We need a six-axis handling robot arm, gripper included, for shops that weld nuts onto pressed steel ribs. It picks ribs off a pallet, swings them to a fixed welder and shows it two faces. The buyers run these machines themselves and pay for every repair. We plan 800 a year. Build cost should stay under €25,000 without the control cabinet.

The flange must take 50 kg, gripper included, because customers will fit heavier tools later (pattern ISO 9409-1-80-6-M8). I want 1.85 m from the swing axis to the wrist centre, 160° of swing each way, 160°/s on the three main axes and 220°/s on the wrist. The whole thing may weigh 650 kg at most. Ribs weigh up to 4 kg and mustn't drop if the power fails. Plastic slip sheets between the layers have to come off too. The welder's pilot pin catches a rib that is up to 2 mm off. The floor plates exist already: two rows of M20 holes 430 mm apart, at 148 and 210 mm either side of the swing axis.

Supply is 400 V three-phase, 4.5 kW on average, and air at 6 bar. It works at 0 to 45 °C and needs IP54. If a main axis runs away at full speed, load and reach, something mechanical has to stop it, as ISO 10218-1 asks, and the customer should be running again with cheap spares. The cable and hose past the wrist always wear first, so a fitter must be able to change them without opening the arm.

**Design reasoning**

**What the arm has to hold**

The worst case for the shoulder is the arm stretched out level. I choose an upper link of 870 mm and a forearm of 1,025 mm, raised 210 mm over the elbow, on a shoulder 145 mm ahead of the swing axis. The wrist centre then reaches 145 + 870 + √(1,025² + 210²) = 2,061 mm. The flange is 175 mm further out, so 50 kg asks 50 × 9.81 × 2.09 = 1,025 N m at the shoulder. With the links I estimate 2,890 N m.

The shoulder's servo motor gives 28.4 N m rated. Through a 129:1 reducer at 85% that is 3,110 N m. A gas balancer would allow a smaller motor, but it is another wearing unit that the customer pays for, and by my estimate the drive holds without it, though 7% is too little to be sure.

**Keeping weight off the far end**

Two wrist motors at the wrist would make short gear trains. They weigh 6 kg each, and moving them about 1 m outward adds 12 × 9.81 × 1 = 118 N m, about half of the shoulder's spare torque. Their power cables would also flex at the wrist. So all three wrist motors sit over the elbow, behind the gear case. J4 turns the whole forearm. J5 and J6 are driven by a steel tube, 32 by 17 mm, with a 15 mm shaft inside it.

The castings from the elbow outward are aluminium A356. The lower arm, turret and base are ductile iron, which is cheaper and stiff where mass costs less torque. Plain cast iron would cost even less for the base, but its stop lugs would crack under a runaway's blow.

**Six joints, three kinds of motor**

Cycloidal reducers carry each joint on their own main bearings. Worm gears would cost less, but they waste too much of the 4.5 kW.

- J1: (34.86 − 1) × 83/22 gives 128:1. The reducer limits peak torque to 4,900 N m. With an estimated 657 kg m² stretched out, that is 7.5 rad/s², or 0.42 s to full speed.
- J3: the payload asks 50 × 9.81 × 1.22 = 598 N m of 1,180 rated. The forearm and wrist, about 33 kg, would add under 400 N m even if all of it sat at the flange.
- J4: its bearings set its size, not its torque. The payload tilts them with about 450 N m. With the forearm I estimate 760 N m at rest and 1,630 in motion, against 1,764 allowed.
- J5 and J6: 300 and 200 N m rated hold 50 kg at 0.61 and 0.41 m from their axes, less the wrist's own weight.

J1 and J2 share one motor type and the wrist axes another, so a customer stocks three kinds.

**Gears cut before hardening**

Ground gears would halve the backlash. The pilot pin tolerates 2 mm, so I spend the money elsewhere: straight teeth in 16MnCr5, hobbed or milled to size, then case-hardened, with only the seats and seal tracks ground. The J1 and J4 meshes have 0.24 mm of play, which leaves room for bore errors and heat. Shims set the bevel gears.

**Heat along the forearm**

The aluminium forearm grows more than the steel tube in it: 644 mm × 11 µm/m K × 25 K = 0.18 mm. The tube is therefore located at the wrist, where its bevel gear must stay put, and its rear bearing floats against a wave washer.

**Castings at 800 a year**

Welded frames would need long jigs and stress relief for every arm. Die-casting tools for pieces this size don't pay at this volume. Sand casting with cores suits both the iron and the aluminium. It asks for draft, generally 1.5°, and about 4 mm of stock on machined faces. Brackets are laser-cut and bent 6 mm sheet, or 3 and 4 mm where they carry less. The foot is about 510 mm square to take the given M20 rows.

**Stopping a runaway**

Rubber buffers small enough to fit would take up only a fraction of the energy. Solid stops would pass the blow to castings and reducers. I use turned steel cups that fold, each on one M6 screw.

At the shoulder, an estimated 541 kg m² at 3.11 rad/s carries 2.6 kJ, and gravity brings it to 2.9 kJ. Two cups meet a turret lug on either side. At an estimated 67 kN each over 22 mm they take 2 × 67 × 22 = 2.95 kJ. Under the drive's peak torque each carries 7,780 / (0.186 + 0.222) = 19 kN, or 137 MPa, and stays elastic. The elbow has one cup each way.

A fixed stop at J1 would cost part of the turn. Instead a pin under the turret lays a lever over, either way, and a cup on the lever meets a base lug at 183°. It folds at an estimated 135 kN over 24 mm, which is 3.24 kJ.

**Cables through the middle, wear at the end**

An outside loop round the base would wrap over a full turn. The trunk goes up through J1's hollow reducer instead, inside a 70 mm tube with smooth plastic mouths. Its slack glides in a tray in the base and is reached from the connector box. The trunk then climbs the outside of the lower arm.

No motor cable crosses the wrist. The gripper's cable and hose are a separate dress pack, plugged in at a bracket on the elbow and at the gripper. A gasketed lid, a split cable entry, a grommet and lip seals serve IP54.

**A gripper for ribs and sheets**

Electromagnets would drop a rib with the power. Two electro-permanent magnets of 400 N hold without current. A level swing at full reach asks up to 4 kg × 29 m/s² = 116 N sideways. At a friction of 0.2, 0.2 × (800 − 39) = 152 N resists. A pneumatic slide lifts the rib 50 mm before the arm moves. Four suction cups of 40 mm on the plate's front take the slip sheets. A 130 mm aluminium spacer leaves room behind the plate for valves and terminals.

**Building and servicing it**

The base goes first, then the J1 reducer, turret, lower arm and elbow. The wrist and forearm are built on a bench with the J4 reducer and go on as one unit. The first three motors go on with their joints. The wrist motors, gripper and harness follow. Every motor comes off from outside with its pinion. Its brake goes too, and J2 to J6 would then let the arm or its load fall, at the shoulder with up to 2,890 N m. So the manual has the load taken off first. For J2 and J3 the lower arm stands upright with the forearm level, and a hoist holds the forearm in a sling between the two pads on its top, 0.78 m ahead of the elbow. Neither joint then carries more than the 1,180 N m that J3's motor holds, so the sling takes at most 1,180 / 0.78 = 1,513 N. A hoist for 250 kg is enough, and the sling comes with the arm. For J4 to J6 the gripper comes off too, the forearm lies level and the flange points straight down, where the wrist can settle but not fall. A motor that has failed can't bring its joint there. For J2, J3 then levels the forearm, and the hoist takes the weight in the sling, or at the elbow if the lower arm leans back. Only while the hoist moves the joint is its brake released, with 24 V. Without the load the shoulder asks at most 2,890 − 1,025 = 1,865 N m, which is 1,865 / 0.87 = 2,144 N at the elbow, still within 250 kg. A forearm or bare wrist whose own motor has failed is brought there in the sling the same way.

**Check against the brief**

- Payload 50 kg: not shown yet. With its centre at the flange the shoulder keeps about 7% of its rated torque and J4's bearings about 8% in motion, on estimated masses. The links have to be weighed, the motor's torque at 45 °C taken from its maker, and the buyer asked how far ahead of the flange later tools will sit. If a margin goes, that joint needs a larger motor or reducer.
- Reach: met, 2,061 mm against 1,850.
- Swing: met, 180° each way against 160°.
- Speed: met, 178°/s or more on the main axes and 250°/s or more on the wrist, for moves of about a second, against 160 and 220.
- Mass: met, about 582 kg against 650. The harness comes on top, within the 68 kg left.
- Flange and floor pattern: met, six M8 on an 80 mm circle, and M20 holes in two rows 430 mm apart, at 148 and 210 mm.
- Rib within 2 mm: to be tested. I estimate 1 mm of gear play at the flange, and the magnets hang about half a metre below it. The play at the magnets has to be added up, with the arm's own bend, and if it passes 2 mm the gears must be ground or the links made stiffer, whichever causes it.
- Ribs held without power: not met for thin or oily ribs, to be tested for the others. The magnets need no current, but thin or oily ribs weaken their grip. With a quarter less, 0.2 × (600 − 39) = 112 N resists the 116 N of a fast swing and the rib slides off, so the magnets need lips round its edges. Their shape has to be worked out from the rib, the pallet and the welder. They must also hold any rib when the power fails in a swing: J1's brake then stops it with 44 × 128 = 5,632 N m, harder than the drive's 4,900.
- Slip sheets: to be tested.
- Two faces at the welder: not shown. The wrist's turns that the dress pack allows have to be worked out with the rib and the welder.
- 400 V and 6 bar: met, the motors are rated for the one and the slide for the other. Average power, IP54 and 0 to 45 °C: to be tested.
- Runaway stops: not met with the motor driving; with it cut, to be tested, by crushing cups from each batch of bar. The shoulder has only about 2% in hand and J1 none within its 24 mm, and that is with the motor's power cut: a shoulder motor still at its peak would add 7,780 × 22 / 204 = 840 J, more than its cups can take in that stroke. The roots of the lugs may yield locally, so they are checked for cracks when cups are renewed. The shoulder's cups must take 2.9 + 0.84 = 3.74 kJ and a margin in their 22 mm, and J1's and the elbow's must be worked out the same way. The lugs and J1's lever must bear that without yielding, which adds cost. Until they do, it isn't shown that cheap cups are all a customer has to renew.
- Repair past the wrist: met, the dress pack unplugs at both ends.
- €25,000 at 800 a year: not costed, so quotes for castings, reducers and motors are needed before release. Iron castings, shared motors, unground gears and no balancer serve it.

**Open points**

The model below doesn't have these yet, and each holds up its release:

- stronger cups and lugs, and a stronger J1 lever
- lips on the magnets
- the sling for the forearm

design.py (build123d, millimetres) builds the pieces and their assembly, and ends with product, the parts list, where each made piece names the folder of its shop programs. Its other words: bodies: what moves as one, the first standing still; joins: how the copies of a body hold; joints: a tree, each at 0 in the pose drawn; stops: copies that meet at the end of a range; couples: gears, screws, belts and cables; followers: pushed along until they touch; order: each copy with the way it comes from, and how far; show: about six seconds of the product at work; stands: false if it is held, hung or bolted down; mounted: what a wall, door or bench holds; pushed: stays until it is moved on; yearly: how many are made in a year; spec: the ratings, loads, sizes and flows of such a product; drives: what moves each axis; tools: tool points with their payload; harnesses: wires and cables with their ends, holds and runs, cut to length. Part 1 of 5:

FILE: design.py
"""Six-axis handling robot of the 50 kg class, with a magnet and suction gripper.

Every link has a frame of its own on its joint: x forward, y to the robot's left, z up.
"""
import functools
import math
from bisect import bisect
from collections import namedtuple
from itertools import accumulate

from build123d import *


# ---------------------------------------------------------------- axes and pose
SHOULDER_X, SHOULDER_Z, ARM_LENGTH, ELBOW_RISE, FOREARM_LENGTH, FLANGE_X = 145, 540, 870, 210, 1025, 175
HEADING, LEAN, DIP = 90, 17, 47
BASE = TURRET = Rot(0, 0, HEADING)
ARM = TURRET * Pos(SHOULDER_X, 0, SHOULDER_Z) * Rot(0, LEAN, 0)
ELBOW = ARM * Pos(0, 0, ARM_LENGTH) * Rot(0, DIP - LEAN, 0)
WRIST = ELBOW * Pos(FOREARM_LENGTH, 0, ELBOW_RISE)
YOKE = WRIST * Rot(0, -DIP, 0)
MID, SHOULDER, ARM_TOP, ROLL = (0, 0), (SHOULDER_X, SHOULDER_Z), (0, ARM_LENGTH), (0, ELBOW_RISE)

# ---------------------------------------------------------------- shop standards
DRAFT, STOCK, LEAD_IN = 1.5, 4, 0.6
PLAY, GRIP = 0.04, 0.02  # off a spigot; on a pressed shaft
BACKLASH = 0.04  # off a tooth of the shimmed bevel gears and of the reducers' ground gears
SEAT = 0.01  # a ball bearing's turning ring grips by so much; its standing ring slides, with GRIP of play
R18, R38 = 9.7, 16.7  # pipe threads R 1/8 and R 3/8
PITCH = {3: 0.5, 4: 0.7, 5: 0.8, 6: 1, 8: 1.25, 10: 1.5, 12: 1.75, 16: 2, 20: 2.5, 27: 2, R18: 0.9, R38: 1.35}
CLEAR = {3: 3.4, 4: 4.5, 5: 5.5, 6: 6.6, 8: 9, 10: 11, 12: 13.5, 16: 17.5}
HEAD = {3: 5.5, 4: 7, 5: 8.5, 6: 10, 8: 13, 10: 16, 12: 18, 16: 24}
SINK = {4: 8, 5: 9.5, 6: 11, 8: 14.5, 10: 17.5, 12: 20, 16: 26}
Key = namedtuple("Key", "width height seat length")  # DIN 6885, form A
SIDES = {"+X": ((1, 0, 0), (0, 1, 0)), "-X": ((-1, 0, 0), (0, 1, 0)), "+Y": ((0, 1, 0), (1, 0, 0)),
         "-Y": ((0, -1, 0), (1, 0, 0)), "+Z": ((0, 0, 1), (1, 0, 0)), "-Z": ((0, 0, -1), (1, 0, 0))}
# A machined feature, reached from one side, between two levels on that axis. size: a diameter, or (width, height, corner).
Cut = namedtuple("Cut", "kind side top floor size at", defaults=[[MID]])
# A set of cap screws: the level under their heads, and how much they clamp.
Bolts = namedtuple("Bolts", "side level size length grip at")


def polar(r, angles, centre=MID):
    return [(centre[0] + r * math.cos(math.radians(a)), centre[1] + r * math.sin(math.radians(a))) for a in angles]


def ring(d, count, centre=MID):
    return polar(d / 2, [(k + 0.5) * 360 / count for k in range(count)], centre)


def about(centre, points):
    return [(centre[0] + u, centre[1] + v) for u, v in points]


def tilted(centre, angle, points):
    a = math.radians(angle)
    return about(centre, [(u * math.cos(a) - v * math.sin(a), u * math.sin(a) + v * math.cos(a)) for u, v in points])


def both_u(*points):
    return [(s * u, v) for u, v in points for s in (-1, 1)]


def both_v(*points):
    return [(u, s * v) for u, v in points for s in (-1, 1)]


def way(side):
    return 1 if side[0] == "+" else -1


def cleared(b, sunk=0):
    """Clearance holes for these screws, counterbored by sunk."""
    bore = [Cut("sink", b.side, b.level + way(b.side) * sunk, b.level, SINK[b.size], b.at)] if sunk else []
    return [*bore, Cut("drill", b.side, b.level, b.level - way(b.side) * b.grip, CLEAR[b.size], b.at)]


def tapped(b):
    """The threads that these screws go into."""
    return Cut("tap", b.side, b.level - way(b.side) * b.grip, b.level - way(b.side) * (b.length + 2 * PITCH[b.size]), b.size, b.at)


def zero_hole(side, level, at):
    """One of the two reamed holes across a joint: a gauge with two pins enters both only at that axis' zero"""
    return Cut("ream", side, level + way(side), level - way(side) * 8, 6, [at])


# ---------------------------------------------------------------- motors, reducers, bearings, gears
Motor = namedtuple("Motor", "frame pilot circle screw flange length cap cap_d shaft collar reach key socket")
LARGE = Motor(180, 114.3, 200, 12, 18, 170, 24, 112, 35, 10, 55, Key(10, 8, 5, 36), 40)
MEDIUM = Motor(130, 110, 145, 8, 12, 172, 26, 84, 24, 6, 40, Key(8, 7, 4, 25), 26)
SMALL = Motor(100, 95, 115, 6, 10, 190, 28, 76, 24, 18, 54, Key(8, 7, 4, 28), 26)
PILOT_DEPTH, SOCKET_BACK = 3, 52

# z = 0 under the case flange, z toward the output face. inner: where the carrier begins.
Reducer = namedtuple("Reducer", "body flange thick back front carrier inner face bore screw circle count")
J1 = Reducer(316, 372, 36, -25, 64, 284, -25, 73, 104, 12, 344, 16)
J2 = Reducer(252, 296, 24, -20, 85, 234, 0, 95, 40, 12, 274, 16)
J3 = Reducer(184, 226, 20, -14, 42, 162, 3, 63, 30, 10, 204, 16)
J4 = Reducer(182, 222, 20, -19, 40, 150, -19, 48, 68, 8, 203, 16)
J5 = Reducer(136, 170, 18, -12, 42, 116, -12, 50, 36, 6, 152, 16)
J6 = Reducer(104, 130, 14, -12, 26, 88, -6, 33, 16, 5, 117, 12)
J1_SEAT, J2_SEAT, J3_SEAT, J4_SEAT, J5_SEAT, J6_SEAT = 215, -80, -115, 266, -88, 130
J1_FACE, J2_FACE, J3_FACE = J1_SEAT + J1.face, J2_SEAT - J2.face, J3_SEAT - J3.face
J4_FACE, J5_FACE, J6_FACE = J4_SEAT + J4.face - FOREARM_LENGTH, J5_SEAT + J5.face, J6_SEAT + J6.face
J1_RATIO, J4_RATIO, WRIST_RATIO, RING_PINS = 34.86, 32.54, 41, 40

Ring = namedtuple("Ring", "bore outside width")
B6001, B6002, B6806, B6808 = Ring(12, 28, 8), Ring(15, 32, 9), Ring(30, 42, 7), Ring(40, 52, 7)
B6901, B6906, B6910, HK1216 = Ring(12, 24, 6), Ring(30, 47, 9), Ring(50, 72, 12), Ring(12, 18, 16)
TUBE_SEAL, LARGE_SEAL, MEDIUM_SEAL, DRIVE_SEAL, CHEEK_SEAL = Ring(80, 100, 10), Ring(55, 72, 8), Ring(40, 55, 7), Ring(32, 42, 7), Ring(42, 52, 7)
Clip = namedtuple("Clip", "groove edge width")  # DIN 471 for 10, 12 and 15; light spiral rings behind the press fits on 50 and 30 and in 52; a snap ring for a bore of 24
CLIP_12, CLIP_15, CLIP_50, CLIP_30, CLIP_24 = Clip(11.5, 15.5, 1), Clip(14.3, 18.7, 1), Clip(49, 55.4, 0.7), Clip(29.2, 33.6, 0.5), Clip(24.8, 21.3, 1)
CLIP_10, CLIP_52 = Clip(9.6, 13.2, 1), Clip(53.5, 47, 0.8)
SHAFT_SHIM, CROSS_SHIM, TUBE_SHIM, GEAR_SHIM = Ring(17, 23.9, 0.5), Ring(22, 31.9, 0.5), Ring(37, 46.9, 0.5), Ring(15.05, 21, 2)
SHAFT_BUSH = Ring(15, 17, 15)
Wave = namedtuple("Wave", "bore outside width free waves turns")  # the width is the fitted height
WAVE_STRIP, WAVE_WASHER, LEVER_WASHER = 0.5, Wave(35, 41.5, 3, 5.7, 3, 3), Wave(26, 35, 1.5, 2, 4, 1)
CORD, CORD_GROOVE = 2, (2.7, 1.5)  # the O-ring round J1's carrier; its groove's width and depth
CLINCH_HOLE, CLINCH_BODY = 8.7, 4  # self-clinching nut M6
KEY_10, KEY_12, KEY_15, KEY_30 = Key(3, 3, 1.8, 14), Key(4, 4, 2.5, 16), Key(5, 5, 3, 16), Key(8, 5, 3.1, 18)
Cup = namedtuple("Cup", "d wall")  # the steel cups of J2's and J3's stops fold over 22 mm, and are then renewed
SHOULDER_CUP, ELBOW_CUP, STOP_CUP_FLOOR, STOP_CUP_LENGTH = Cup(22, 2.25), Cup(24, 1.6), 3, 40
STOP_CUP_BOLT = Bolts("+Z", STOP_CUP_FLOOR, 6, 12, STOP_CUP_FLOOR, [MID])

# thin: what comes off a tooth. J1 and J4 have 0.24 a mesh, which lets the centres close by 0.33; pilots, growth and ovality take 0.28 at worst. The other motors' meshes have 0.16 to 0.2.
# Flanks are cut to size, where a gear works would grind them after hardening and leave half that backlash
Gear = namedtuple("Gear", "module teeth width thin", defaults=[BACKLASH])
J1_PINION, J1_WHEEL = Gear(2, 22, 20, 0.1), Gear(2, 83, 16, 0.14)
J2_PINION, J2_CRANK = Gear(1.5, 20, 18, 0.12), Gear(1.5, 64, 15)
J3_PINION, J3_CRANK = Gear(1.25, 18, 14, 0.12), Gear(1.25, 54, 12)
J4_PINION, J4_WHEEL = Gear(2, 33, 17, 0.1), Gear(2, 73, 15, 0.14)
J5_PINION, J5_WHEEL = Gear(1.5, 30, 14, 0.1), Gear(1.5, 58, 14, 0.1)
J6_PINION, J6_WHEEL = Gear(1.5, 36, 14, 0.1), Gear(1.5, 52, 14, 0.1)  # the J5 motor's pinion goes in past this wheel
TRANSFER, IDLER = Gear(1.5, 24, 18, 0.06), Gear(1.5, 34, 18, 0.06)  # their three seats are bored in one set-up
J2_CRANKS, J3_CRANKS = (90, 270), (90, 210, 330)
Mitre = namedtuple("Mitre", "module teeth width bore hub front back key edge")  # front and back: from the apex; edge: the bore's chamfer at the back
BEVEL_SEAT, LAND = 10, (34, 1.5)  # the J6 bevel gears' seat; the land by which a gear on the J5 tube bears on its bearing's inner ring alone
J5_MITRE, J6_MITRE = Mitre(3, 20, 9, B6906.bore - GRIP, 44, 26, 48, KEY_30, LEAD_IN), Mitre(2.5, 16, 7, BEVEL_SEAT - GRIP, 20, 7, 24, KEY_10, 0.3)
CROSS_MITRE = J6_MITRE._replace(bore=0, front=17, back=26, key=None)  # cut on the cross shafts themselves


def centres(a, b):
    return a.module * (a.teeth + b.teeth) / 2


# ---------------------------------------------------------------- base and connector box
FOOT, FOOT_THICK, BASE_D, BASE_WALL, BASE_DECK, BASE_BACK = 510, 36, 400, 22, (150, 172), -222
ANCHORS = both_u(*both_v((210, 215), (148, 215)))  # eight M20
FOOT_DOWELS, LIFTING_EYES = both_v((-225, 160)), both_u(*both_v((104, 215)))  # two 16 H7 for the floor plate's dowels; four M16 for eye bolts DIN 580, taken out on site
BOX_LENGTH, BOX_WIDTH, BOX_FLOOR, BOX_TOP, BOX_SHEET, HOOD_SHEET = 270, 240, 11, 200, 4, 3
BOX_BACK, BOX_MIDDLE = BASE_BACK - BOX_LENGTH, (BASE_BACK - BOX_LENGTH / 2, 0)
HATCH, BOX_LID, GASKET, GASKET_FITTED = (226, 196, 10), (266, 236, 12), 2, 1.6
DOOR, DOOR_Z = (130, 96, 20), 80
TRUNK_D, TWIN_D, CONDUIT_D = 31, 22, 22  # the shut bores of the rubber linings, each under the size of what it grips
# The box's wall has a window as large as the base's door. The split entry frame shuts it; with the frame off, J1's loop is reached, drawn out and fed in from the box.
ENTRY, ENTRY_AT, ENTRY_FLANGE, ENTRY_HOLES, ENTRY_GLAND = (156, 112, 6), (0, DOOR_Z), 6, both_u(*both_v((71, 42))), (-15, 0)
J1_CASE = Bolts("+Z", J1_SEAT + J1.thick, J1.screw, 55, J1.thick, ring(J1.circle, J1.count))
J1_CARRIER = Bolts("-Z", J1_FACE - 80, 16, 110, 80, polar(120, [c + a for c in (0, 120, 240) for a in (-30, 0, 30)]))  # three between each two cranks
BOX_BOLTS = Bolts("-X", BASE_BACK - BOX_SHEET, 8, 16, BOX_SHEET, both_u((86, 55), (86, 150)))
BOX_LID_BOLTS = Bolts("+Z", BOX_TOP + 2 * HOOD_SHEET + GASKET_FITTED, 4, 10, HOOD_SHEET + GASKET_FITTED, about(BOX_MIDDLE, both_u(*both_v((120, 105), (40, 108), (123, 35)))))
ENTRY_BOLTS = Bolts("-X", BASE_BACK - BOX_SHEET - ENTRY_FLANGE, 5, 20, ENTRY_FLANGE + BOX_SHEET, about(ENTRY_AT, ENTRY_HOLES))
BOARD, BOARD_AT, BOARD_LIFT = (140, 70, 1.6), (-390, 58), 10
BOARD_HOLES = both_u(*both_v((64, 29)))
BOARD_Z = BOX_FLOOR + BOX_SHEET + BOARD_LIFT
BATTERY, BATTERY_AT = (18, 54, 18), [(-304 + 24 * k, 53) for k in range(3)]
BATTERY_EARS = both_v((0, 33))
BATTERY_BOLTS = Bolts("+Z", BOX_FLOOR + BOX_SHEET + 3, 4, 8, 3, [p for at in BATTERY_AT for p in about(at, BATTERY_EARS)])
POWER_AT, SIGNAL_AT, USER_AT, AIR_AT, EARTH_AT = [(-50, 50), (-50, 104)], (75, 150), (0, 160), (-60, 160), (30, 75)
POWER_WINDOW, POWER_FLANGE, POWER_HOLES = (82, 35, 3), (114, 44, 5), both_u(*both_v((51.5, 16)))  # bulkhead housing, size 16 B
ROUND_SOCKET, AIR_HOLE = 25, 17
POWER_BOLTS = Bolts("-X", BOX_BACK - 4, 4, 8, 4, [p for at in POWER_AT for p in about(at, POWER_HOLES)])
EARTH_WASHER = (6.4, 11, 0.7)
EARTH_BOLTS = [Bolts(side, level + EARTH_WASHER[2], 6, 10, EARTH_WASHER[2], [at]) for side, level, at in  # in the box, on its side, on the base's foot; their seats stay bare
               (("+X", BOX_BACK + BOX_SHEET + CLINCH_BODY, EARTH_AT), ("+Y", BOX_WIDTH / 2 + HOOD_SHEET + CLINCH_BODY, (BASE_BACK - 40, 90)), ("+Z", FOOT_THICK - 2, (-175, 175)))]
PAN_D, PAN_Z, PAN_SHEET = 396, 10, 1.5
TRAY_D, TRAY_HEIGHT, TRAY_WALL, TRAY_CORNER, TRAY_DRAFT = 348, 40, 2.5, 14, 4  # the trunk's loop glides in it, clear of the pan and the cast wall
TRAY_BOLTS = Bolts("+Z", PAN_Z + TRAY_WALL, 5, 10, TRAY_WALL + PAN_SHEET, both_v((0, 16)))
TRAY_HOLES = Cut("drill", "+Z", TRAY_WALL + 1, 0, CLEAR[TRAY_BOLTS.size], [MID, *TRAY_BOLTS.at])  # the middle hole drains tray and pan
PAN_BOLTS = Bolts("-Z", PAN_Z - PAN_SHEET, 6, 12, PAN_SHEET, ring(378, 4))
# J1's stop: a pin under the turret lays a lever over, either way, until a steel cup on its flank meets a lug, at 183 degrees.
# At full speed, reach and load the cup folds at 135 kN over 24 mm (3240 J with the rotor), and J1 stands by 193 degrees. A folded cup is renewed.
LEVER_X, LEVER_Z, LEVER_THICK, LEVER_SWING, LEVER_STRIKE, LEVER_HEAD = 218, 70, 25, 18, 36, (168, 204)
LEVER_HALF, LEVER_CUP, LEVER_BOSS, LUG_OUT, LUG_TOP = 35, 115, LEVER_Z + 40, 186, 190
CRUSH_D, CRUSH_WALL, CRUSH_FLOOR, CRUSH_LENGTH = 44, 3, 14, 52
CRUSH_BOLT = Bolts("+Z", CRUSH_FLOOR, 6, 25, CRUSH_FLOOR, [MID])
PIVOT, PIVOT_LENGTH, PIVOT_THREAD, PIVOT_HEAD = 25, 40, (20, 27), (36, 16)
PIVOT_X, STOP_PIN_AT = LEVER_X + LEVER_THICK + LEVER_WASHER.width, (-LEVER_X - 15, 0)
STOP_PIN, STOP_SHANK, STOP_PIN_LENGTH, STOP_SHANK_LENGTH = 48, 45, 39, 60
BASE_PORT = Cut("port", "+Y", 195, 148, R38, [(0, 181)])
DECK_PORTS = Cut("port", "-Z", BASE_DECK[0], BASE_DECK[1] + 10, 27, J1_CARRIER.at)  # the way to the carrier's screws, and the drain
BASE_CUTS = [
    Cut("mill", "-Z", -STOCK - 0.5, 0, (FOOT + 24, FOOT + 6, 50)), Cut("mill", "-Z", 0, PAN_Z, PAN_D + 2), tapped(PAN_BOLTS), DECK_PORTS,
    Cut("mill", "+Z", J1_SEAT + STOCK + 2, J1_SEAT, BASE_D - 6),
    Cut("fit", "+Z", J1_SEAT, J1_SEAT + J1.back - 2, J1.body),
    Cut("mill", "+Z", BASE_DECK[1] + 11, BASE_DECK[1] + 6, 150),
    Cut("fit", "+Z", BASE_DECK[1] + 6, BASE_DECK[1] + 6 - TUBE_SEAL.width, TUBE_SEAL.outside),
    Cut("mill", "+Z", BASE_DECK[1], BASE_DECK[0] - 1, TUBE_SEAL.bore + 6),
    Cut("sink", "+Z", FOOT_THICK + 1, FOOT_THICK - 2, 42, ANCHORS), Cut("drill", "+Z", FOOT_THICK - 2, 0, 22, ANCHORS), tapped(J1_CASE),
    Cut("ream", "+Z", FOOT_THICK, 0, 16, FOOT_DOWELS), Cut("sink", "+Z", FOOT_THICK + 1, FOOT_THICK - 2, 36, LIFTING_EYES), Cut("tap", "+Z", FOOT_THICK - 2, 7, 16, LIFTING_EYES),
    Cut("sink", "+Z", FOOT_THICK + 1, FOOT_THICK - 2, 26, EARTH_BOLTS[2].at), tapped(EARTH_BOLTS[2]),
    Cut("mill", "-Z", 0, LEVER_BOSS + 1, (26, 96, 11), [(LEVER_X + 13, 0)]), Cut("ream", "+X", LEVER_X, PIVOT_X - PIVOT_LENGTH, PIVOT, [(0, LEVER_Z)]),
    Cut("thread", "+X", PIVOT_X - PIVOT_LENGTH, BASE_D / 2 - BASE_WALL - STOCK, PIVOT_THREAD[0], [(0, LEVER_Z)]),
    tapped(BOX_BOLTS), tapped(ENTRY_BOLTS), BASE_PORT, zero_hole("-Y", -194, (0, 200))]

# ---------------------------------------------------------------- turret
TURRET_PARTING, TABLE_R, TABLE_TOP, RING_R, RING_FACE = -52, 198, 342, 158, J2_SEAT - J2.thick
J1_MOTOR, J1_MOTOR_Z, J2_MOTOR_Y = (-centres(J1_PINION, J1_WHEEL), 0), 545, 24
J1_WHEEL_Z, J1_BEARING_Z, TUBE_TOP, TUBE_BORE, TUBE_LENGTH = J1_FACE + 4, J1_FACE + 44, 336, 70, 180
TURRET_FOOT, COLUMN_BORE = J1_FACE - 7, 80
FIXTURE_HOLES = Cut("drill", "+Z", TABLE_TOP + 4, J1_FACE + 20, CLEAR[8], polar(166, (50, 80, 145, 215, 275, 300)))  # they hold the turret on the mill
BRACKET, PAD_Z = 6, 334  # the harness brackets' sheet, and the seats on the table
J2_CASE = Bolts("-Y", RING_FACE, J2.screw, 45, J2.thick, ring(J2.circle, J2.count, SHOULDER))
J1_MOTOR_BOLTS = Bolts("+Z", J1_MOTOR_Z + LARGE.flange, LARGE.screw, 35, LARGE.flange, ring(LARGE.circle, 4, J1_MOTOR))
J2_MOTOR_BOLTS = Bolts("+Y", J2_MOTOR_Y + LARGE.flange, LARGE.screw, 35, LARGE.flange, ring(LARGE.circle, 4, SHOULDER))
STAND_AT, OUTRIGGER_AT, FOOT_HOLES = (-60, 158), (-70, -158), both_u((18, 0))
TURRET_BOLTS = Bolts("+Z", PAD_Z + BRACKET, 8, 16, BRACKET, about(STAND_AT, FOOT_HOLES) + about(OUTRIGGER_AT, FOOT_HOLES))
# J2's stop: a pair of crush cups on each side of the arm's dog meets a lug of the turret, OVERRUN past the range, and folds within 6.3 degrees more.
J2_RANGE, J3_RANGE, OVERRUN = (-90, 135), (-80, 206), 2
LUG_Y, LEG_Y, DOG_Y, DOG_RADII = -119, -85, -107, (186, 222)
DOG_SIDES = [("-X", 0, 37), ("+X", 180 - J2_RANGE[1] - OVERRUN, 0)]  # side, tilt and rim of each pair; the front pair strikes level, plumb under the axis
CLAMP_WIDTH, CLAMP_EAR, TRUNK_HEIGHT, TWIN_HEIGHTS = 22, 4, 26, (17, 44)
CLAMP_HOLES, TRUNK_HOLES = both_u((25, 0)), both_u((30, 0))
COLUMN_PAD, COLUMN_CLAMP = -75, (J1_MOTOR[0] - 6, 456)
COLUMN_BOLTS = Bolts("-Y", COLUMN_PAD - CLAMP_EAR, 6, 12, CLAMP_EAR, tilted(COLUMN_CLAMP, 90, CLAMP_HOLES))
J1_PORT = Cut("port", "+Z", PAD_Z, J1_FACE + 24, R38, [(22, 68)])
J2_PORT = Cut("port", "+Y", J2_MOTOR_Y - 20, J2_SEAT + 20, R38, about(SHOULDER, [(0, 110)]))


def motor_seat(side, level, at, motor, seal, deep):
    """Pilot, lip seal's seat and the way through for the input gear."""
    w, seat = way(side), level - way(side) * (PILOT_DEPTH + 1)
    floor = level - w * (motor.collar + 4 + seal.width)
    return [Cut("fit", side, level, seat, motor.pilot, [at]), Cut("fit", side, seat, floor, seal.outside, [at]), Cut("mill", side, floor, level - w * deep, seal.bore + 6, [at])]


TURRET_CUTS = [
    Cut("mill", "-Z", J1_FACE - 20, TURRET_FOOT, 2 * TABLE_R + 180),
    Cut("fit", "-Z", TURRET_FOOT, J1_FACE, J1.carrier), Cut("mill", "-Z", J1_FACE, J1_FACE + 26, 178), tapped(J1_CARRIER),
    Cut("fit", "-Z", J1_FACE + 26, TUBE_TOP, TUBE_SEAL.bore), Cut("mill", "-Z", TUBE_TOP, TABLE_TOP + 6, TUBE_BORE + 4),
    Cut("mill", "-Z", J1_FACE, J1_BEARING_Z + 30, B6910.outside - 0.6, [J1_MOTOR]), Cut("fit", "-Z", TURRET_FOOT, TURRET_FOOT + STOP_SHANK_LENGTH + 5, STOP_SHANK, [STOP_PIN_AT]),
    Cut("mill", "+Z", J1_MOTOR_Z + 40, J1_MOTOR_Z, (LARGE.frame + 24, LARGE.frame + 24, 11), about(J1_MOTOR, [(-11, 10)])),
    Cut("fit", "+Z", J1_MOTOR_Z, J1_MOTOR_Z - PILOT_DEPTH - 1, LARGE.pilot, [J1_MOTOR]), Cut("bore", "+Z", J1_BEARING_Z + 30, J1_BEARING_Z - 4, B6910.outside + GRIP, [J1_MOTOR]), tapped(J1_MOTOR_BOLTS),
    Cut("mill", "+Z", TABLE_TOP + 2, PAD_Z, (90, 90, 11), [(STAND_AT[0], STAND_AT[1] + 25), (OUTRIGGER_AT[0], OUTRIGGER_AT[1] - 25)]), tapped(TURRET_BOLTS),
    Cut("sink", "+Z", TABLE_TOP + 2, PAD_Z, 26, J1_PORT.at), J1_PORT, FIXTURE_HOLES, Cut("tap", "+Z", 572, 558, 8, [(-42, DOG_Y)]),  # the last is in the rear lug
    zero_hole("-Y", -TABLE_R, (0, 300)), zero_hole("+X", SHOULDER_X + RING_R, (-66, SHOULDER_Z)),
    Cut("mill", "-Y", COLUMN_PAD - STOCK - 1, COLUMN_PAD, (44, 84, 11), [COLUMN_CLAMP]), tapped(COLUMN_BOLTS),
    Cut("mill", "-Y", LUG_Y - 2, J2_SEAT, J2.flange + 2, [SHOULDER]), Cut("fit", "-Y", J2_SEAT, J2_SEAT - J2.back + 3, J2.body, [SHOULDER]), tapped(J2_CASE),
    Cut("mill", "+Y", J2_MOTOR_Y + STOCK + 2, J2_MOTOR_Y, 250, [SHOULDER]), *motor_seat("+Y", J2_MOTOR_Y, SHOULDER, LARGE, LARGE_SEAL, 42), tapped(J2_MOTOR_BOLTS),
    Cut("sink", "+Y", J2_MOTOR_Y, J2_PORT.top, 26, J2_PORT.at), J2_PORT]

# ---------------------------------------------------------------- lower arm
# (height over the shoulder, inner face, outer face, half width); the faces are measured to the right
ARM_ROWS = [(-138, 130, 230, 138), (20, 130, 232, 136), (70, 130, 240, 124), (130, 130, 258, 100), (200, 134, 265, 86), (270, 143, 266, 82), (370, 172, 268, 80),
            (460, 203, 283, 79), (530, 217, 295, 78), (620, 220, 302, 78), (700, 217, 300, 82), (770, 186, 280, 94), (820, 170, 252, 101), (860, 168, 236, 103), (973, 168, 234, 103)]
ARM_WALL, ARM_HOLLOW, CORE_HOLES, CORE_HOLE = 14, (3, 13), (300, 620), 44
ARM_DISCS, ARM_INNER, ARM_OUTER = (151, 111), (-122, -160), (-225, -230)  # at the shoulder, at the elbow
J2_INNER, J2_OUTER = polar(78, (-12, 12, 168, 192)), polar(104, [c + a for c in (0, 180) for a in (-26, -13, 0, 13, 26)])
J3_CLUSTERS = [p for c in (30, 150, 270) for p in polar(69, [c + a for a in (-24, -8, 8, 24)]) + polar(50, (c - 11.5, c + 11.5))]
J2_CARRIER = [Bolts("-Y", -207, 16, 55, 207 + J2_FACE, J2_INNER), Bolts("-Y", -211, 12, 55, 211 + J2_FACE, J2_OUTER)]
J3_CARRIER = Bolts("-Y", -218, 10, 60, 218 + J3_FACE, about(ARM_TOP, J3_CLUSTERS))
REAR_PADS = [(-110, -197, 234), (-100, -246, 696)]  # x of the face, y and z of the middle
PLATE_PADS = [(-270, 296), (-307, 630)]  # y of the face, z
PLATE_SHEET, PLATE_WIDTH, PLATE_LENGTH, PLATE_JOGGLE, PLATE_HOLES, PLATE_CLAMPS = 3, 160, 190, 26, both_u((40, 0)), (-82, -142)
PLATE_BOLTS = [Bolts("-Y", y - PLATE_SHEET, 8, 16, PLATE_SHEET, about((0, z), PLATE_HOLES)) for y, z in PLATE_PADS]
# J3's stop: a crush cup on each flank of a wedge-shaped dog meets a block on the elbow's web squarely, OVERRUN past the range, and folds within 9 degrees more.
ELBOW_DOG_Y, ELBOW_DOG_R, ELBOW_DOG_TILT, ELBOW_DOG_RIM = -137, 143, 20, 10
ARM_PORTS = [Cut("port", "-Y", ARM_OUTER[0], J2_FACE - 16, R38), Cut("port", "-Y", ARM_OUTER[1], J3_FACE, R38, about(ARM_TOP, [(0, 52)]))]
ARM_CUTS = [
    Cut("fit", "+Y", J2_FACE + 6, J2_FACE, J2.carrier),
    Cut("mill", "+Y", ARM_INNER[1] - 2, ARM_INNER[1] - 6, J3.carrier + 12, [ARM_TOP]), Cut("fit", "+Y", ARM_INNER[1] - 6, J3_FACE, J3.carrier, [ARM_TOP]),
    Cut("mill", "-Y", ARM_OUTER[0] - 3, ARM_OUTER[0], 238), Cut("mill", "-Y", ARM_OUTER[1] - 3, ARM_OUTER[1], 184, [ARM_TOP]),
    Cut("mill", "-Y", ARM_OUTER[1] - 4, -198, 46, polar(ARM_DISCS[1] + 1, (0, 60, 120, 180), ARM_TOP)),  # scallops beside the two upper clusters of screws
    *cleared(J2_CARRIER[0], 18), *cleared(J2_CARRIER[1], 14), *cleared(J3_CARRIER, 12), *ARM_PORTS,
    *[Cut("mill", "-Y", y - STOCK - 4, y, (150, 60, 11), [(0, z)]) for y, z in PLATE_PADS], *map(tapped, PLATE_BOLTS),
    *[Cut("tap", "-X", x, x + 16, 8, about((y, z), both_u((35, 0)))) for x, y, z in REAR_PADS],
    zero_hole("+X", ARM_DISCS[0], (-145, 0)), zero_hole("-X", -ARM_DISCS[1], (-185, ARM_LENGTH))]

# ---------------------------------------------------------------- elbow housing and motor plate
ELBOW_PARTING, ELBOW_R, J3_MOTOR_Y, MOTORS_X, CASE_X, CASE_SIDE, CASE_CHEEK = -86, 116, -35, 150, 165, -132, -100
CASE_LOW, CASE_HIGH, CASE_STEP = (-130, 150, 70, 304), (-98, 98, 280, 390), (-16, 150)  # right, left, bottom, top; the corner that clears the ring
NECK_Y, NECK_WALL, NECK_BLEND = (-111, -39), 21, 8  # the neck from ring to gear case: its two walls take J1's acceleration
NECK = [(44, -96, -14), (244, 12, -40), (244, 132, -14), (100, 132, -60), (20, 104, -14)]
NECK_CORE = [(118, -110, -12), (118, 30, -40), (92, 100, -14), (156, 100, -14), (164, 52, -20), (204, 52, -14), (204, -64, -12)]  # open below
BUTTRESS = [(-52, (52, 70, 12, (206, 56))), (120, (36, 30, 12, (206, 89)))]  # under the gear case: y and section
MOTOR_ANGLES = {4: -43, 5: 160, 6: 27}  # round the forearm's axis
WRIST_MOTORS = [polar(centres(*pair), [MOTOR_ANGLES[k]], ROLL)[0] for k, pair in ((4, (J4_PINION, J4_WHEEL)), (5, (J5_PINION, J5_WHEEL)), (6, (J6_PINION, J6_WHEEL)))]
J4_MOTOR, J5_MOTOR, J6_MOTOR = WRIST_MOTORS
PINION_LENGTH, J4_WHEEL_X = 37, 216
J6_WHEEL_X = MOTORS_X + SMALL.collar
J5_WHEEL_X = J6_WHEEL_X + PINION_LENGTH - J5_WHEEL.width
J5_WHEEL_LENGTH, J6_WHEEL_HUB, SHAFT_TAIL, CASE_FRONT, STOP_BLOCK_Y = 27, 6, 10, 30, -153
SLEEVE_X = J5_WHEEL_X + J5_WHEEL_LENGTH
J3_CASE = Bolts("-Y", J3_SEAT - J3.thick, J3.screw, 45, J3.thick, ring(J3.circle, J3.count))
J3_MOTOR_BOLTS = Bolts("+Y", J3_MOTOR_Y + MEDIUM.flange, MEDIUM.screw, 30, MEDIUM.flange, ring(MEDIUM.circle, 4))
J4_CASE = Bolts("+X", J4_SEAT + J4.thick, J4.screw, 40, J4.thick, ring(J4.circle, J4.count, ROLL))
# Four tapping holes of each reducer run right through: they hold the casting on the mill
J3_FIXTURE = Cut("drill", "-Y", tapped(J3_CASE).floor, J3_MOTOR_Y, J3.screw - PITCH[J3.screw], J3_CASE.at[::4])
J4_FIXTURE = Cut("drill", "+X", tapped(J4_CASE).floor, J4_SEAT - CASE_FRONT - 2, J4.screw - PITCH[J4.screw], [J4_CASE.at[k] for k in (0, 3, 6, 13)])
MOTOR_PLATE_BOLTS = Bolts("-X", MOTORS_X, 8, 30, CASE_X - MOTORS_X, [(-116, 166), (-117, 291), *both_u((76, 360)), (132, 285), (134, 208), (139, 89), (-4, 92), (-5, 148)])
MOTOR_PLATE_PINS = [(-82, 332), (20, 89)]
WRIST_MOTOR_BOLTS = Bolts("-X", MOTORS_X - SMALL.flange, SMALL.screw, 20, SMALL.flange, [p for at in WRIST_MOTORS for p in ring(SMALL.circle, 4, at)])
ELBOW_BRACKET_BOLTS = Bolts("-Y", CASE_SIDE - BRACKET, 8, 20, BRACKET, [(218, 180), (218, 280)])
GUARD_AT, GUARD_TILT, GUARD_WIDTH, GUARD_HOLES = (212, 350), 45, 56, both_u((13, 0))
GUARD_BOLTS = Bolts("-Y", CASE_CHEEK - BRACKET, 8, 20, BRACKET, tilted(GUARD_AT, GUARD_TILT, GUARD_HOLES))
# The gripper's cable and hose plug in on a bracket beside the forearm's root
USER_BRACKET, USER_BRACKET_HOLES, USER_BRACKET_WIDTH, USER_OUT_AT, AIR_OUT_AT = (100, 92), [(18, 2), (32, 30)], 224, (36, -4), (36, 30)
USER_BRACKET_BOLTS = Bolts("+X", J4_SEAT + BOX_SHEET, 6, 20, BOX_SHEET, about(USER_BRACKET, USER_BRACKET_HOLES))
ELBOW_CLIP, USER_CLIP = Bolts("+X", J4_SEAT + 3, 6, 12, 3, [(-88, 104)]), Bolts("-Y", USER_BRACKET_WIDTH - BOX_SHEET - 3, 6, 12, 3, [(126, 26)])
J3_PORT = Cut("port", "+Y", J3_MOTOR_Y, J3_SEAT + 15, R18, [(0, -78)])
J4_PORTS = Cut("port", "-X", MOTORS_X, CASE_X, R18, [(-40, 312), (-50, 172)])
ELBOW_CUTS = [
    Cut("mill", "-Y", STOP_BLOCK_Y - 1, J3_SEAT, 2 * ELBOW_R + 2), Cut("fit", "-Y", J3_SEAT, J3_SEAT - J3.back + 3, J3.body), tapped(J3_CASE), J3_FIXTURE,
    Cut("mill", "-Y", CASE_SIDE - STOCK - 1, CASE_SIDE, (80, 150, 11), [(220, 234)]), tapped(ELBOW_BRACKET_BOLTS),
    Cut("mill", "-Y", CASE_CHEEK - STOCK - 1, CASE_CHEEK, 66, [GUARD_AT]), tapped(GUARD_BOLTS),
    Cut("tap", "-Y", -153, -133, 12, [(186, 140)]),
    Cut("mill", "+Y", J3_MOTOR_Y + STOCK + 1, J3_MOTOR_Y, 192), *motor_seat("+Y", J3_MOTOR_Y, MID, MEDIUM, MEDIUM_SEAL, 36), tapped(J3_MOTOR_BOLTS), J3_PORT,
    Cut("mill", "+X", J4_SEAT + 14, J4_SEAT, (340, 340, 40), [(0, 215)]), Cut("fit", "+X", J4_SEAT, J4_SEAT - CASE_FRONT - 2, J4.body, [ROLL]), tapped(J4_CASE), J4_FIXTURE, tapped(ELBOW_CLIP), tapped(USER_BRACKET_BOLTS),
    Cut("mill", "-X", CASE_X - 12, CASE_X, (310, 270, 11), [(10, CASE_STEP[1] + 128)]), Cut("mill", "-X", CASE_X - 12, CASE_X, (190, 100, 11), [(CASE_STEP[0] + 94, 108)]),
    tapped(MOTOR_PLATE_BOLTS), Cut("ream", "-X", CASE_X, CASE_X + 11, 8, MOTOR_PLATE_PINS),
    zero_hole("-X", -ELBOW_R, (-100, 0)), zero_hole("+Y", CASE_LOW[1], (J4_SEAT - 20, ELBOW_RISE))]
MOTOR_PLATE_CUTS = [
    Cut("mill", "+X", CASE_X + STOCK + 1, CASE_X, (340, 360, 40), [(10, 235)]),
    Cut("mill", "+X", CASE_X, J6_WHEEL_X - SHAFT_TAIL - 2, 26, [ROLL]), Cut("ream", "+X", CASE_X, CASE_X - 9.5, 8, MOTOR_PLATE_PINS),
    Cut("mill", "-X", MOTORS_X - STOCK - 1, MOTORS_X, (310, 310, 11), [(10, 216)]), Cut("fit", "-X", MOTORS_X, MOTORS_X + PILOT_DEPTH + 1, SMALL.pilot, WRIST_MOTORS),
    Cut("mill", "-X", MOTORS_X, CASE_X + 0.5, 74, [J4_MOTOR]), Cut("mill", "-X", MOTORS_X, CASE_X + 0.5, 62, [J5_MOTOR, J6_MOTOR]),
    *cleared(MOTOR_PLATE_BOLTS), Cut("thread", "-X", MOTORS_X, CASE_X, SMALL.screw, WRIST_MOTOR_BOLTS.at), J4_PORTS]

# ---------------------------------------------------------------- forearm and wrist, from the wrist centre
FOREARM_SKIN = [(146, J4_FACE - STOCK), (148, J4_FACE + 34, -30), (106, -605, -300), (92, -420, -900), (90, -130, -200), (80, -85, -100), (80, -20)]
FOREARM_ROOM = [(62, J4_FACE + 28), (106, J4_FACE + 48, -10), (86, -605, -300), (73, -420), (71, -135, -60), (36, -75)]
KNUCKLE_R, KNUCKLE_NOSE, KNUCKLE_HALF, KNUCKLE_BORE, KNUCKLE_PILOT, CAP_X, CAP_THICK = 57, 50, -J5_FACE, 66, 68, 36.5, 8
FOREARM_PADS, FOREARM_PAD_Z = (-335, -160), 57
SLEEVE_D, SLEEVE_FLANGE, SLEEVE_THICK, SLEEVE_PILOT = 48, 80, 10, 4  # the sleeve's flange centres the forearm on the J4 carrier
DRIVE_TUBE, DRIVE_SHAFT = (32, 17), 15
CROSS_X = 2 * centres(TRANSFER, IDLER)  # the second cross shaft
CROSS, IDLER_AT, IDLER_SHANK = (CROSS_X, 0), (CROSS_X / 2, 0), 24
HUB_PILOT, HUB_Y, CHEEK_Y, COVER_SHEET = 44, (CROSS_MITRE.back, 64), (48, 89), 3
TRANSFER_Y, CROSS_RIB = HUB_Y[1] + GEAR_SHIM.width, (HUB_Y[0] + B6002.width + CROSS_SHIM.width, HUB_Y[1] - B6002.width, 27)  # between a cross shaft's bearings: from, to, bore
TUBE_SEAT = J5_MITRE.back + B6906.width + TUBE_SHIM.width
J4_CARRIER = Bolts("-X", J4_FACE - 55, 10, 80, 55, ring(120, 9))
J5_CARRIER = Bolts("-Y", J5_FACE - 50, 8, 70, 50, both_v(*polar(47, (52, 77, 103, 128))))
HUB_BOLTS = Bolts("+Y", KNUCKLE_HALF + 4, 5, 16, 4, both_v(*polar(31, (68, 112))))
FOREARM_CLIP = Bolts("+Y", FOREARM_PAD_Z + 3, 6, 12, 3, [(-135, 0)])
WRIST_PORT = Cut("port", "+Z", KNUCKLE_R - 2, 30, R18)
FOREARM_CUTS = [
    Cut("mill", "-X", J4_FACE - STOCK - 2, J4_FACE, 170), Cut("fit", "-X", J4_FACE, J4_FACE + SLEEVE_THICK, SLEEVE_FLANGE), tapped(J4_CARRIER),
    Cut("mill", "+X", KNUCKLE_R + 1, KNUCKLE_NOSE, (90, 80, 11)), Cut("mill", "+X", KNUCKLE_NOSE, CAP_X + CAP_THICK, KNUCKLE_PILOT + 4), Cut("fit", "+X", CAP_X + CAP_THICK, CAP_X, KNUCKLE_PILOT),
    Cut("mill", "+X", CAP_X, -36, KNUCKLE_BORE), Cut("fit", "+X", -36, -TUBE_SEAT, B6906.outside + GRIP), Cut("fit", "+X", -TUBE_SEAT, -TUBE_SEAT - DRIVE_SEAL.width - 2, DRIVE_SEAL.outside),
    Cut("mill", "-Y", J5_FACE - 10, J5_FACE, 2 * KNUCKLE_R + 6), Cut("fit", "-Y", J5_FACE, -19, KNUCKLE_PILOT), tapped(J5_CARRIER),
    Cut("mill", "+Y", KNUCKLE_HALF + 10, KNUCKLE_HALF, 2 * KNUCKLE_R + 6), Cut("fit", "+Y", KNUCKLE_HALF, 20, HUB_PILOT), tapped(HUB_BOLTS),
    Cut("mill", "+Z", FOREARM_PAD_Z + STOCK + 1, FOREARM_PAD_Z, (50, 80, 11), [(x, 0) for x in FOREARM_PADS]), Cut("tap", "+Z", FOREARM_PAD_Z, FOREARM_PAD_Z - 11, 6, both_v(*[(x, 20) for x in FOREARM_PADS])),
    Cut("mill", "+Y", FOREARM_PAD_Z + STOCK, FOREARM_PAD_Z, (46, 46, 11), FOREARM_CLIP.at), tapped(FOREARM_CLIP),
    Cut("sink", "+Z", KNUCKLE_R + 1, WRIST_PORT.top, 14.5), WRIST_PORT, zero_hole("+Y", FOREARM_SKIN[1][0] / 2, (J4_FACE + 12, 0)), zero_hole("-Z", -KNUCKLE_R, MID)]
DRUM_D, DRUM_Y, DRUM_FACE, NOSE_X = 172, (-52, J5_SEAT + J5.thick), -124, 113
NOSE_ROWS = [(59.5, -36, 42, 20), (74, -39, 42, 27), (86, -44, 42, 42), (102, -48, 42, 52), (120, -50, 42, 52)]  # x, right, left, half height
J5_CASE = Bolts("-Y", J5_SEAT - 14, J5.screw, 45, 14 + J5.thick, ring(J5.circle, J5.count))
J6_CASE = Bolts("+X", J6_SEAT + J6.thick, J6.screw, 25, J6.thick, ring(J6.circle, J6.count))
CHEEK = [(-38, -38, -37), (NOSE_X - 1, -38, -9), (NOSE_X - 1, 38, -9), (-38, 38, -37)]
CHEEK_BOLTS = Bolts("+Y", CHEEK_Y[1] + COVER_SHEET, 6, 70, CHEEK_Y[1] + COVER_SHEET - KNUCKLE_HALF, both_v((103, 27)))
SUNK_CHEEK_BOLTS = Bolts("+Y", CHEEK_Y[1] - 7, 6, 60, CHEEK_Y[1] - 7 - KNUCKLE_HALF, both_v((84, 29.5)))  # they hold the cheek while its cover is off
COVER_BOLTS = Bolts("+Y", CHEEK_BOLTS.level, 4, 12, COVER_SHEET, both_v((-25, 20), (16, 31), (66, 31)))
YOKE_PORT = Cut("port", "-Y", -66, -16, R18, [(98, 0)])  # the wrist's grease outlet
YOKE_CUTS = [
    Cut("sink", "-Y", YOKE_PORT.top - 5, YOKE_PORT.top, 14.5, YOKE_PORT.at), YOKE_PORT,
    Cut("mill", "-Y", DRUM_Y[1] - 8, DRUM_Y[1], DRUM_D + 4), Cut("fit", "-Y", DRUM_Y[1], DRUM_Y[0] + 8, J5.body), Cut("thread", "-Y", DRUM_Y[1], DRUM_Y[0], J5.screw, J5_CASE.at),
    Cut("mill", "+Y", 60, KNUCKLE_HALF, (70, 130, 11), [(NOSE_X - 35, 0)]), Cut("mill", "+Y", KNUCKLE_HALF, -24, HUB_PILOT - 1, [CROSS]), Cut("fit", "+Y", KNUCKLE_HALF, 12, HUB_PILOT, [CROSS]),
    tapped(CHEEK_BOLTS), tapped(SUNK_CHEEK_BOLTS), zero_hole("-Z", -DRUM_D / 2, (0, sum(DRUM_Y) / 2)), zero_hole("-Z", -J6.flange / 2 - 1, (J6_SEAT - 8, 0)),
    Cut("mill", "+X", J6_SEAT + STOCK + 2, J6_SEAT, 170), Cut("fit", "+X", J6_SEAT, J6_SEAT + J6.back - 0.5, J6.body), Cut("mill", "+X", J6_SEAT + J6.back, CROSS_X + 4, HUB_PILOT + 2), tapped(J6_CASE)]

CHEEK_CUTS = [
    Cut("mill", "+Y", CHEEK_Y[1] + STOCK + 1, CHEEK_Y[1], (190, 110, 40), [(37, 0)]),
    Cut("mill", "+Y", CHEEK_Y[1], HUB_Y[1] + 4, B6808.outside + 2), Cut("mill", "+Y", CHEEK_Y[1], HUB_Y[1], 58, [IDLER_AT]), Cut("mill", "+Y", CHEEK_Y[1], HUB_Y[1], 43, [CROSS]),
    Cut("fit", "+Y", HUB_Y[1] + 4, HUB_Y[1] - B6808.width, B6808.outside - 2 * GRIP), Cut("mill", "+Y", HUB_Y[1] - B6808.width, CHEEK_Y[0] - 1, B6808.outside - 3),  # the seat is 52 N7
    Cut("groove", "+Y", HUB_Y[1] + CLIP_52.width + 0.1, HUB_Y[1], CLIP_52.groove),  # its ring keeps the bearing off the idler when heat loosens the seat
    Cut("fit", "+Y", HUB_Y[1], CHEEK_Y[0] - 1, IDLER_SHANK, [IDLER_AT]),
    Cut("fit", "+Y", HUB_Y[1], CROSS_RIB[1], B6002.outside + GRIP, [CROSS]), Cut("sink", "+Y", CROSS_RIB[1], HUB_Y[0] - STOCK, CROSS_RIB[2], [CROSS]),
    cleared(SUNK_CHEEK_BOLTS, 7)[0], Cut("drill", "+Y", CHEEK_Y[1], KNUCKLE_HALF - STOCK, CLEAR[6], CHEEK_BOLTS.at + SUNK_CHEEK_BOLTS.at), tapped(COVER_BOLTS),
    Cut("mill", "-Y", HUB_Y[0] - STOCK - 1, HUB_Y[0], 60, [CROSS]), Cut("spigot", "-Y", HUB_Y[0], KNUCKLE_HALF, (HUB_PILOT - PLAY, 100), [CROSS]),
    Cut("fit", "-Y", HUB_Y[0], CROSS_RIB[0], B6002.outside + GRIP, [CROSS]), Cut("fit", "-Y", CHEEK_Y[0], CHEEK_Y[0] + CHEEK_SEAL.width, CHEEK_SEAL.outside)]

# Tool flange to ISO 9409-1-80-6-M8
FLANGE_D, FLANGE_RECESS, FLANGE_HOLES, FLANGE_PIN = 100, 50, polar(40, range(0, 360, 60)), polar(40, [90])
FLANGE_THICK = FLANGE_X - J6_FACE
SPACER_PINS = polar(40, (90, 270))
# Four coiled pins key the flange to its carrier without play: they shear at 1800 N m, against the reducer's 1225 for a moment
DRIVE_PIN, DRIVE_PINS = (6, 16), polar(30, (60, 120, 240, 300))
DRIVE_PIN_DEPTH = DRIVE_PIN[1] / 2 + 0.5
J6_CARRIER = Bolts("+X", J6_FACE + 5, 6, 16, 5, polar(33, [90 + 60 * k + a for k in range(1, 6) for a in (-11, 11)]))

# ---------------------------------------------------------------- gripper, in the yoke's frame
TOOL_X, TOOL_THICK = 305, 10
TOOL_OUTLINE = [(60, 320, -14), (60, 30, -20), (115, -35, -10), (115, -190, -10), (72, -235, -20), (72, -382, -8)]  # the left half
TOOL_WINDOW, TOOL_WINDOW_Z = (48, 50, 6), 279
TOOL_BOLTS = Bolts("+X", TOOL_X + TOOL_THICK, 8, 150, TOOL_X + TOOL_THICK - FLANGE_X, FLANGE_HOLES)
SPACER_BOLTS = Bolts("+X", TOOL_X + TOOL_THICK, 6, 25, TOOL_THICK, polar(40, (30, 210)))  # they keep the spacer on the gripper
BAR, BAR_ROOT, BAR_HOLES, BAR_Z, CUP_Y, STEM = (140, 28, 8), 28, [(8, 0), (24, 0)], (292, -342), 150, 12
CUP_AT = both_u(*[(CUP_Y, z) for z in BAR_Z])
BAR_BOLTS = Bolts("+X", TOOL_X + TOOL_THICK + BAR[2], 6, 16, BAR[2], both_u(*[(BAR_ROOT + u, z) for z in BAR_Z for u, _ in BAR_HOLES]))
JUNCTION, JUNCTION_AT, JUNCTION_LID, JUNCTION_HOLES, LID_HOLES = (105, 145, 62), (0, 172), 14, both_u(*both_v((30, 48))), both_u(*both_v((45, 65)))
VALVES, VALVES_AT, VALVE_HOLES, VALVE_PITCH = (96, 72, 30), (18, -240), both_u((43, 0)), 18
TERMINALS, TERMINALS_AT, TERMINAL_HOLES = (26, 76, 74), (-48, -236), both_v((0, 43))
SLIDE, SLIDE_AT, SLIDE_HOLES, SLIDE_RODS, STROKE, SLIDE_OUT = (124, 76, 42), (0, -348), both_u(*both_v((24, 22))), 46, 50, 94
MAGNET, MAGNET_Y, MAGNET_PLATE = (56, 56, 56), 38, (50, 140, 12)
SLIDE_X, SLIDE_END = TOOL_X - SLIDE[2] / 2, SLIDE_AT[1] - SLIDE[1] / 2 - SLIDE_OUT
JUNCTION_BOLTS = Bolts("-X", TOOL_X - 3, 5, 12, 3, about(JUNCTION_AT, JUNCTION_HOLES))
LID_BOLTS = Bolts("-X", TOOL_X - JUNCTION[2] - 8, 4, 16, 8, about(JUNCTION_AT, LID_HOLES))
VALVE_BOLTS = Bolts("-X", TOOL_X - 4, 4, 12, 4, about(VALVES_AT, VALVE_HOLES) + about(TERMINALS_AT, TERMINAL_HOLES))
SLIDE_BOLTS = Bolts("-X", TOOL_X - SLIDE[2], 6, 50, SLIDE[2], about(SLIDE_AT, SLIDE_HOLES))
MAGNET_HOLES = both_u((17, 0))
MAGNET_BOLTS = Bolts("+Z", SLIDE_END, 6, 20, MAGNET_PLATE[2], [p for at in both_v((SLIDE_X, MAGNET_Y)) for p in about(at, MAGNET_HOLES)])

# ---------------------------------------------------------------- harness hardware
STAND_Z, STAND_REACH, OUTRIGGER_REACH, OUTRIGGER_Z, OUTRIGGER_TILT = 100, 38, 150, 56, 62  # the lower harness plate passes inside the outrigger as J2's rear cups fold
ELBOW_BRACKET_AT, ELBOW_BRACKET_TILT, ELBOW_BRACKET_Y = (258, 47), 47, -348
ELBOW_BRACKET_WEB = (56, 108)  # rear and front edge; web and clamp clear the lower arm and its harness plate over the whole stroke of J3's cup
ELBOW_CLAMP, ELBOW_CLAMP_TILT = (40, 50), -15  # in the bracket's frame
CLIP_REACH, CLIP_HEIGHT = 24, 16
TOOL_CLIP = Bolts("-X", TOOL_X - 3, 6, 12, 3, [(72, -7)])


# ---------------------------------------------------------------- lofted bodies
def section(x, y0, y1, z0, z1, n, mid, slope, side):
    """The outline across X at x: y0 to y1 wide at height mid, z0 to z1 high. n: 2 an ellipse, 3 full, 6 nearly square; (above, below) if they differ. Both halves lean in from mid by slope, the draft."""
    y, half, edges = (y0 + y1) / 2, (y1 - y0) / 2, []
    for high, power in zip((z1 - mid, z0 - mid), n if isinstance(n, tuple) else (n, n)):
        if abs(high) < 1e-6:
            edges.append(Edge.make_line((x, y1, mid), (x, y0, mid)))
            continue
        lean = min(slope * abs(high), 0.6 * half)
        turns = [k * math.pi / 400 for k in range(401)]
        rise = [abs(math.sin(t)) ** (2 / power) if 0 < k < 400 else 0 for k, t in enumerate(turns)]
        fine = [Vector(x, y + (half - lean * r) * math.copysign(abs(math.cos(t)) ** (2 / power), math.cos(t)), mid + high * r) for t, r in zip(turns, rise)]
        run = [0, *accumulate((b - a).length for a, b in zip(fine, fine[1:]))]
        spots = [(bisect(run, s := run[-1] * k / 12) - 1, s) for k in range(1, 12)]
        points = [fine[0], *(fine[i] + (fine[i + 1] - fine[i]) * ((s - run[i]) / (run[i + 1] - run[i])) for i, s in spots), fine[-1]]
        ways = [Vector(0, -lean, way * high).normalized() * (run[-1] / 12) for way in (1, -1)]
        edges.append(Edge.make_spline(points, ways, parameters=list(range(13)), scale=False))
    return Wire([edges[side < 0], Edge.make_line((x, y0, mid), (x, y1, mid))] if side else edges)


def rounded(s, depth, how):
    """Rows that close the end s over depth: a "dome", a barrel about "y" or "z" (which narrows at its tip, for draft), or "flat" with an edge of that radius."""
    x, y0, y1, z0, z1, n, mid = s
    y, out = (y0 + y1) / 2, []
    for f in (0.12, 0.2, 0.3, 0.4, 0.5, 0.6, 0.7, 0.8, 0.87, 0.93, 0.97, 0.99, 1):
        fy, fz = {"dome": (f, f), "y": (1, f), "z": (f, 1 - (1 - f) ** 4 * 1.3), "flat": (1, 1)}[how]
        edge = abs(depth) * (1 - f) * (how == "flat")
        out.append((x + depth * (1 - math.sqrt(1 - f * f)), y + (y0 - y) * fy + edge, y + (y1 - y) * fy - edge, mid + (z0 - mid) * fz + edge, mid + (z1 - mid) * fz - edge, n, mid))
    return out


def even(rows):
    """Rows at even steps, on curves that pass through the given ones and never overshoot them: a loft through uneven sections bulges."""
    flat = [(*r[:5], *(r[5] if isinstance(r[5], tuple) else (r[5], r[5])), r[6]) for r in rows]
    steps = [math.hypot(b[0] - a[0], max(abs(v - u) for u, v in zip(a[1:5], b[1:5]))) for a, b in zip(flat, flat[1:])]
    rates = [[(v - u) / h for u, v in zip(a, b)] for a, b, h in zip(flat, flat[1:], steps)]
    slopes = [rates[0], *([2 * p * q / (p + q) if p * q > 0 else 0 for p, q in zip(a, b)] for a, b in zip(rates, rates[1:])), rates[-1]]
    out, count = [], min(max(round(sum(steps) / 15), 20), 40)
    for i in range(count):
        s, k = i * sum(steps) / (count - 1), 0
        while k < len(steps) - 1 and s > steps[k]:
            s, k = s - steps[k], k + 1
        t, h = s / steps[k], steps[k]
        r = [(1 + 2 * t) * (1 - t) ** 2 * a + t * (1 - t) ** 2 * h * p + t * t * (3 - 2 * t) * b + t * t * (t - 1) * h * q for a, b, p, q in zip(flat[k], flat[k + 1], slopes[k], slopes[k + 1])]
        out.append((*r[:5], (r[5], r[6]), r[7]))
    return out


def laid(rows, wall, start, end, past):
    rows = [(*r[:5], r[5] if len(r) > 5 else 2.5, r[6] if len(r) > 6 else (r[3] + r[4]) / 2) for r in rows]
    if wall:
        slope = lambda k, i: (rows[min(k + 1, len(rows) - 1)][i] - rows[max(k - 1, 0)][i]) / (rows[min(k + 1, len(rows) - 1)][0] - rows[max(k - 1, 0)][0])
        rows = [(r[0], *(r[i] + wall * math.hypot(1, slope(k, i)) * (1 if i % 2 else -1) for i in range(1, 5)), *r[5:]) for k, r in enumerate(rows)]
    for way, how in ((1, start), (-1, end)):
        first, rest = (rows[0], rows[1:]) if way > 0 else (rows[-1], rows[-2::-1])
        first = (first[0] + way * (wall if how else -past * bool(wall)), *first[1:])
        rows = ((rounded(first, way * max(how[0] - wall, 1), how[1]) if how else [first]) + rest)[::way]
    return even(rows)


def body(rows, wall=0.0, start=None, end=None, side=0, past=1.0, draft=1.5, at=Plane.XY):
    """A smooth solid along X through rows (x, y0, y1, z0, z1, n, mid); n and mid may be left off; mid = z0 (a flat bottom) is for solid bodies with square or dome ends only.
    start, end: (depth, "dome", "y", "z" or "flat") closes that end inside the first or last x, round or with an edge radius, and the next row lies further in than depth; None cuts it square and leaves it open.
    With wall: the room inside, which runs past an open end. side: 1 or -1 gives only what lies above or below mid; a room then reaches 1 past it, so that a half shell is the one less the other. at: where X, Y and Z lie."""
    rows = [(*r[:6], r[6] - side * bool(wall)) for r in laid(rows, wall, start, end, past)]
    near = [(rows[max(k - 1, 0)], rows[min(k + 1, len(rows) - 1)]) for k in range(len(rows))]
    steep = [min(math.hypot(1, max(abs(b[1] - a[1]), abs(b[2] - a[2])) / (b[0] - a[0])), 4) for a, b in near]
    return Solid.make_loft([at * section(*r, math.tan(math.radians(draft)) * s, side) for r, s in zip(rows, steep)])


# ---------------------------------------------------------------- features that many pieces share
UP = (Align.CENTER, Align.CENTER, Align.MIN)


def spot(side, level, at=MID):
    return {"X": (level, at[0], at[1]), "Y": (at[0], level, at[1]), "Z": (at[0], at[1], level)}[side[1]]


def on(side, level, at=MID, turn=0):
    """A place whose z looks out of that side."""
    return Plane(spot(side, level, at), SIDES[side][1], SIDES[side][0]).location * Rot(0, 0, turn)


def places(*sets):
    return [on(b.side, b.level, at) for b in sets for at in b.at]


def ports(*cuts):
    return [on(c.side, c.top, at) for c in cuts for at in c.at]


def outline(corners):
    """A face through corners (u, v, edge): a positive edge is a chamfer, a negative one a radius."""
    ends = []
    for before, here, after in zip(corners[-1:] + corners, corners, corners[1:] + corners[:1]):
        p, edge = Vector(here[:2]), here[2] if len(here) > 2 else 0
        a, b = (Vector(before[:2]) - p).normalized(), (Vector(after[:2]) - p).normalized()
        half = math.radians(a.get_angle(b)) / 2
        back = edge if edge >= 0 else -edge / math.tan(half)
        crown = p + (a + b).normalized() * (edge - edge / math.sin(half)) if edge < 0 else None
        ends.append((p + a * back, crown, p + b * back))
    edges = []
    for (start, crown, end), following in zip(ends, ends[1:] + ends[:1]):
        if (end - start).length > 1e-6:
            edges.append(Edge.make_line(start, end) if crown is None else Edge.make_three_point_arc(start, crown, end))
        if (following[0] - end).length > 1e-6:
            edges.append(Edge.make_line(end, following[0]))
    face = Face(Wire(edges))
    return face if face.normal_at().Z > 0 else -face


def half_section(profile):
    return outline([(d / 2, *rest) for d, *rest in profile])


def turned(profile, at=Location(), mode=Mode.ADD):
    """Revolves a profile of (diameter, z, edge) about the z of that place."""
    revolve(at * (Plane.XZ * half_section(profile)), Axis.Z.located(at), mode=mode)


def rod(d, z0, z1, at=(MID,), mode=Mode.ADD):
    with Locations(*[(u, v, min(z0, z1)) for u, v in at]):
        Cylinder(d / 2, abs(z1 - z0), align=UP, mode=mode)


def bored(d, z0, z1, at=(MID,)):
    rod(d, z0, z1, at, Mode.SUBTRACT)


def oblong(w, h, r=0, at=MID):
    return [(at[0] + u * w / 2, at[1] + v * h / 2, -r) for u, v in ((-1, -1), (1, -1), (1, 1), (-1, 1))]
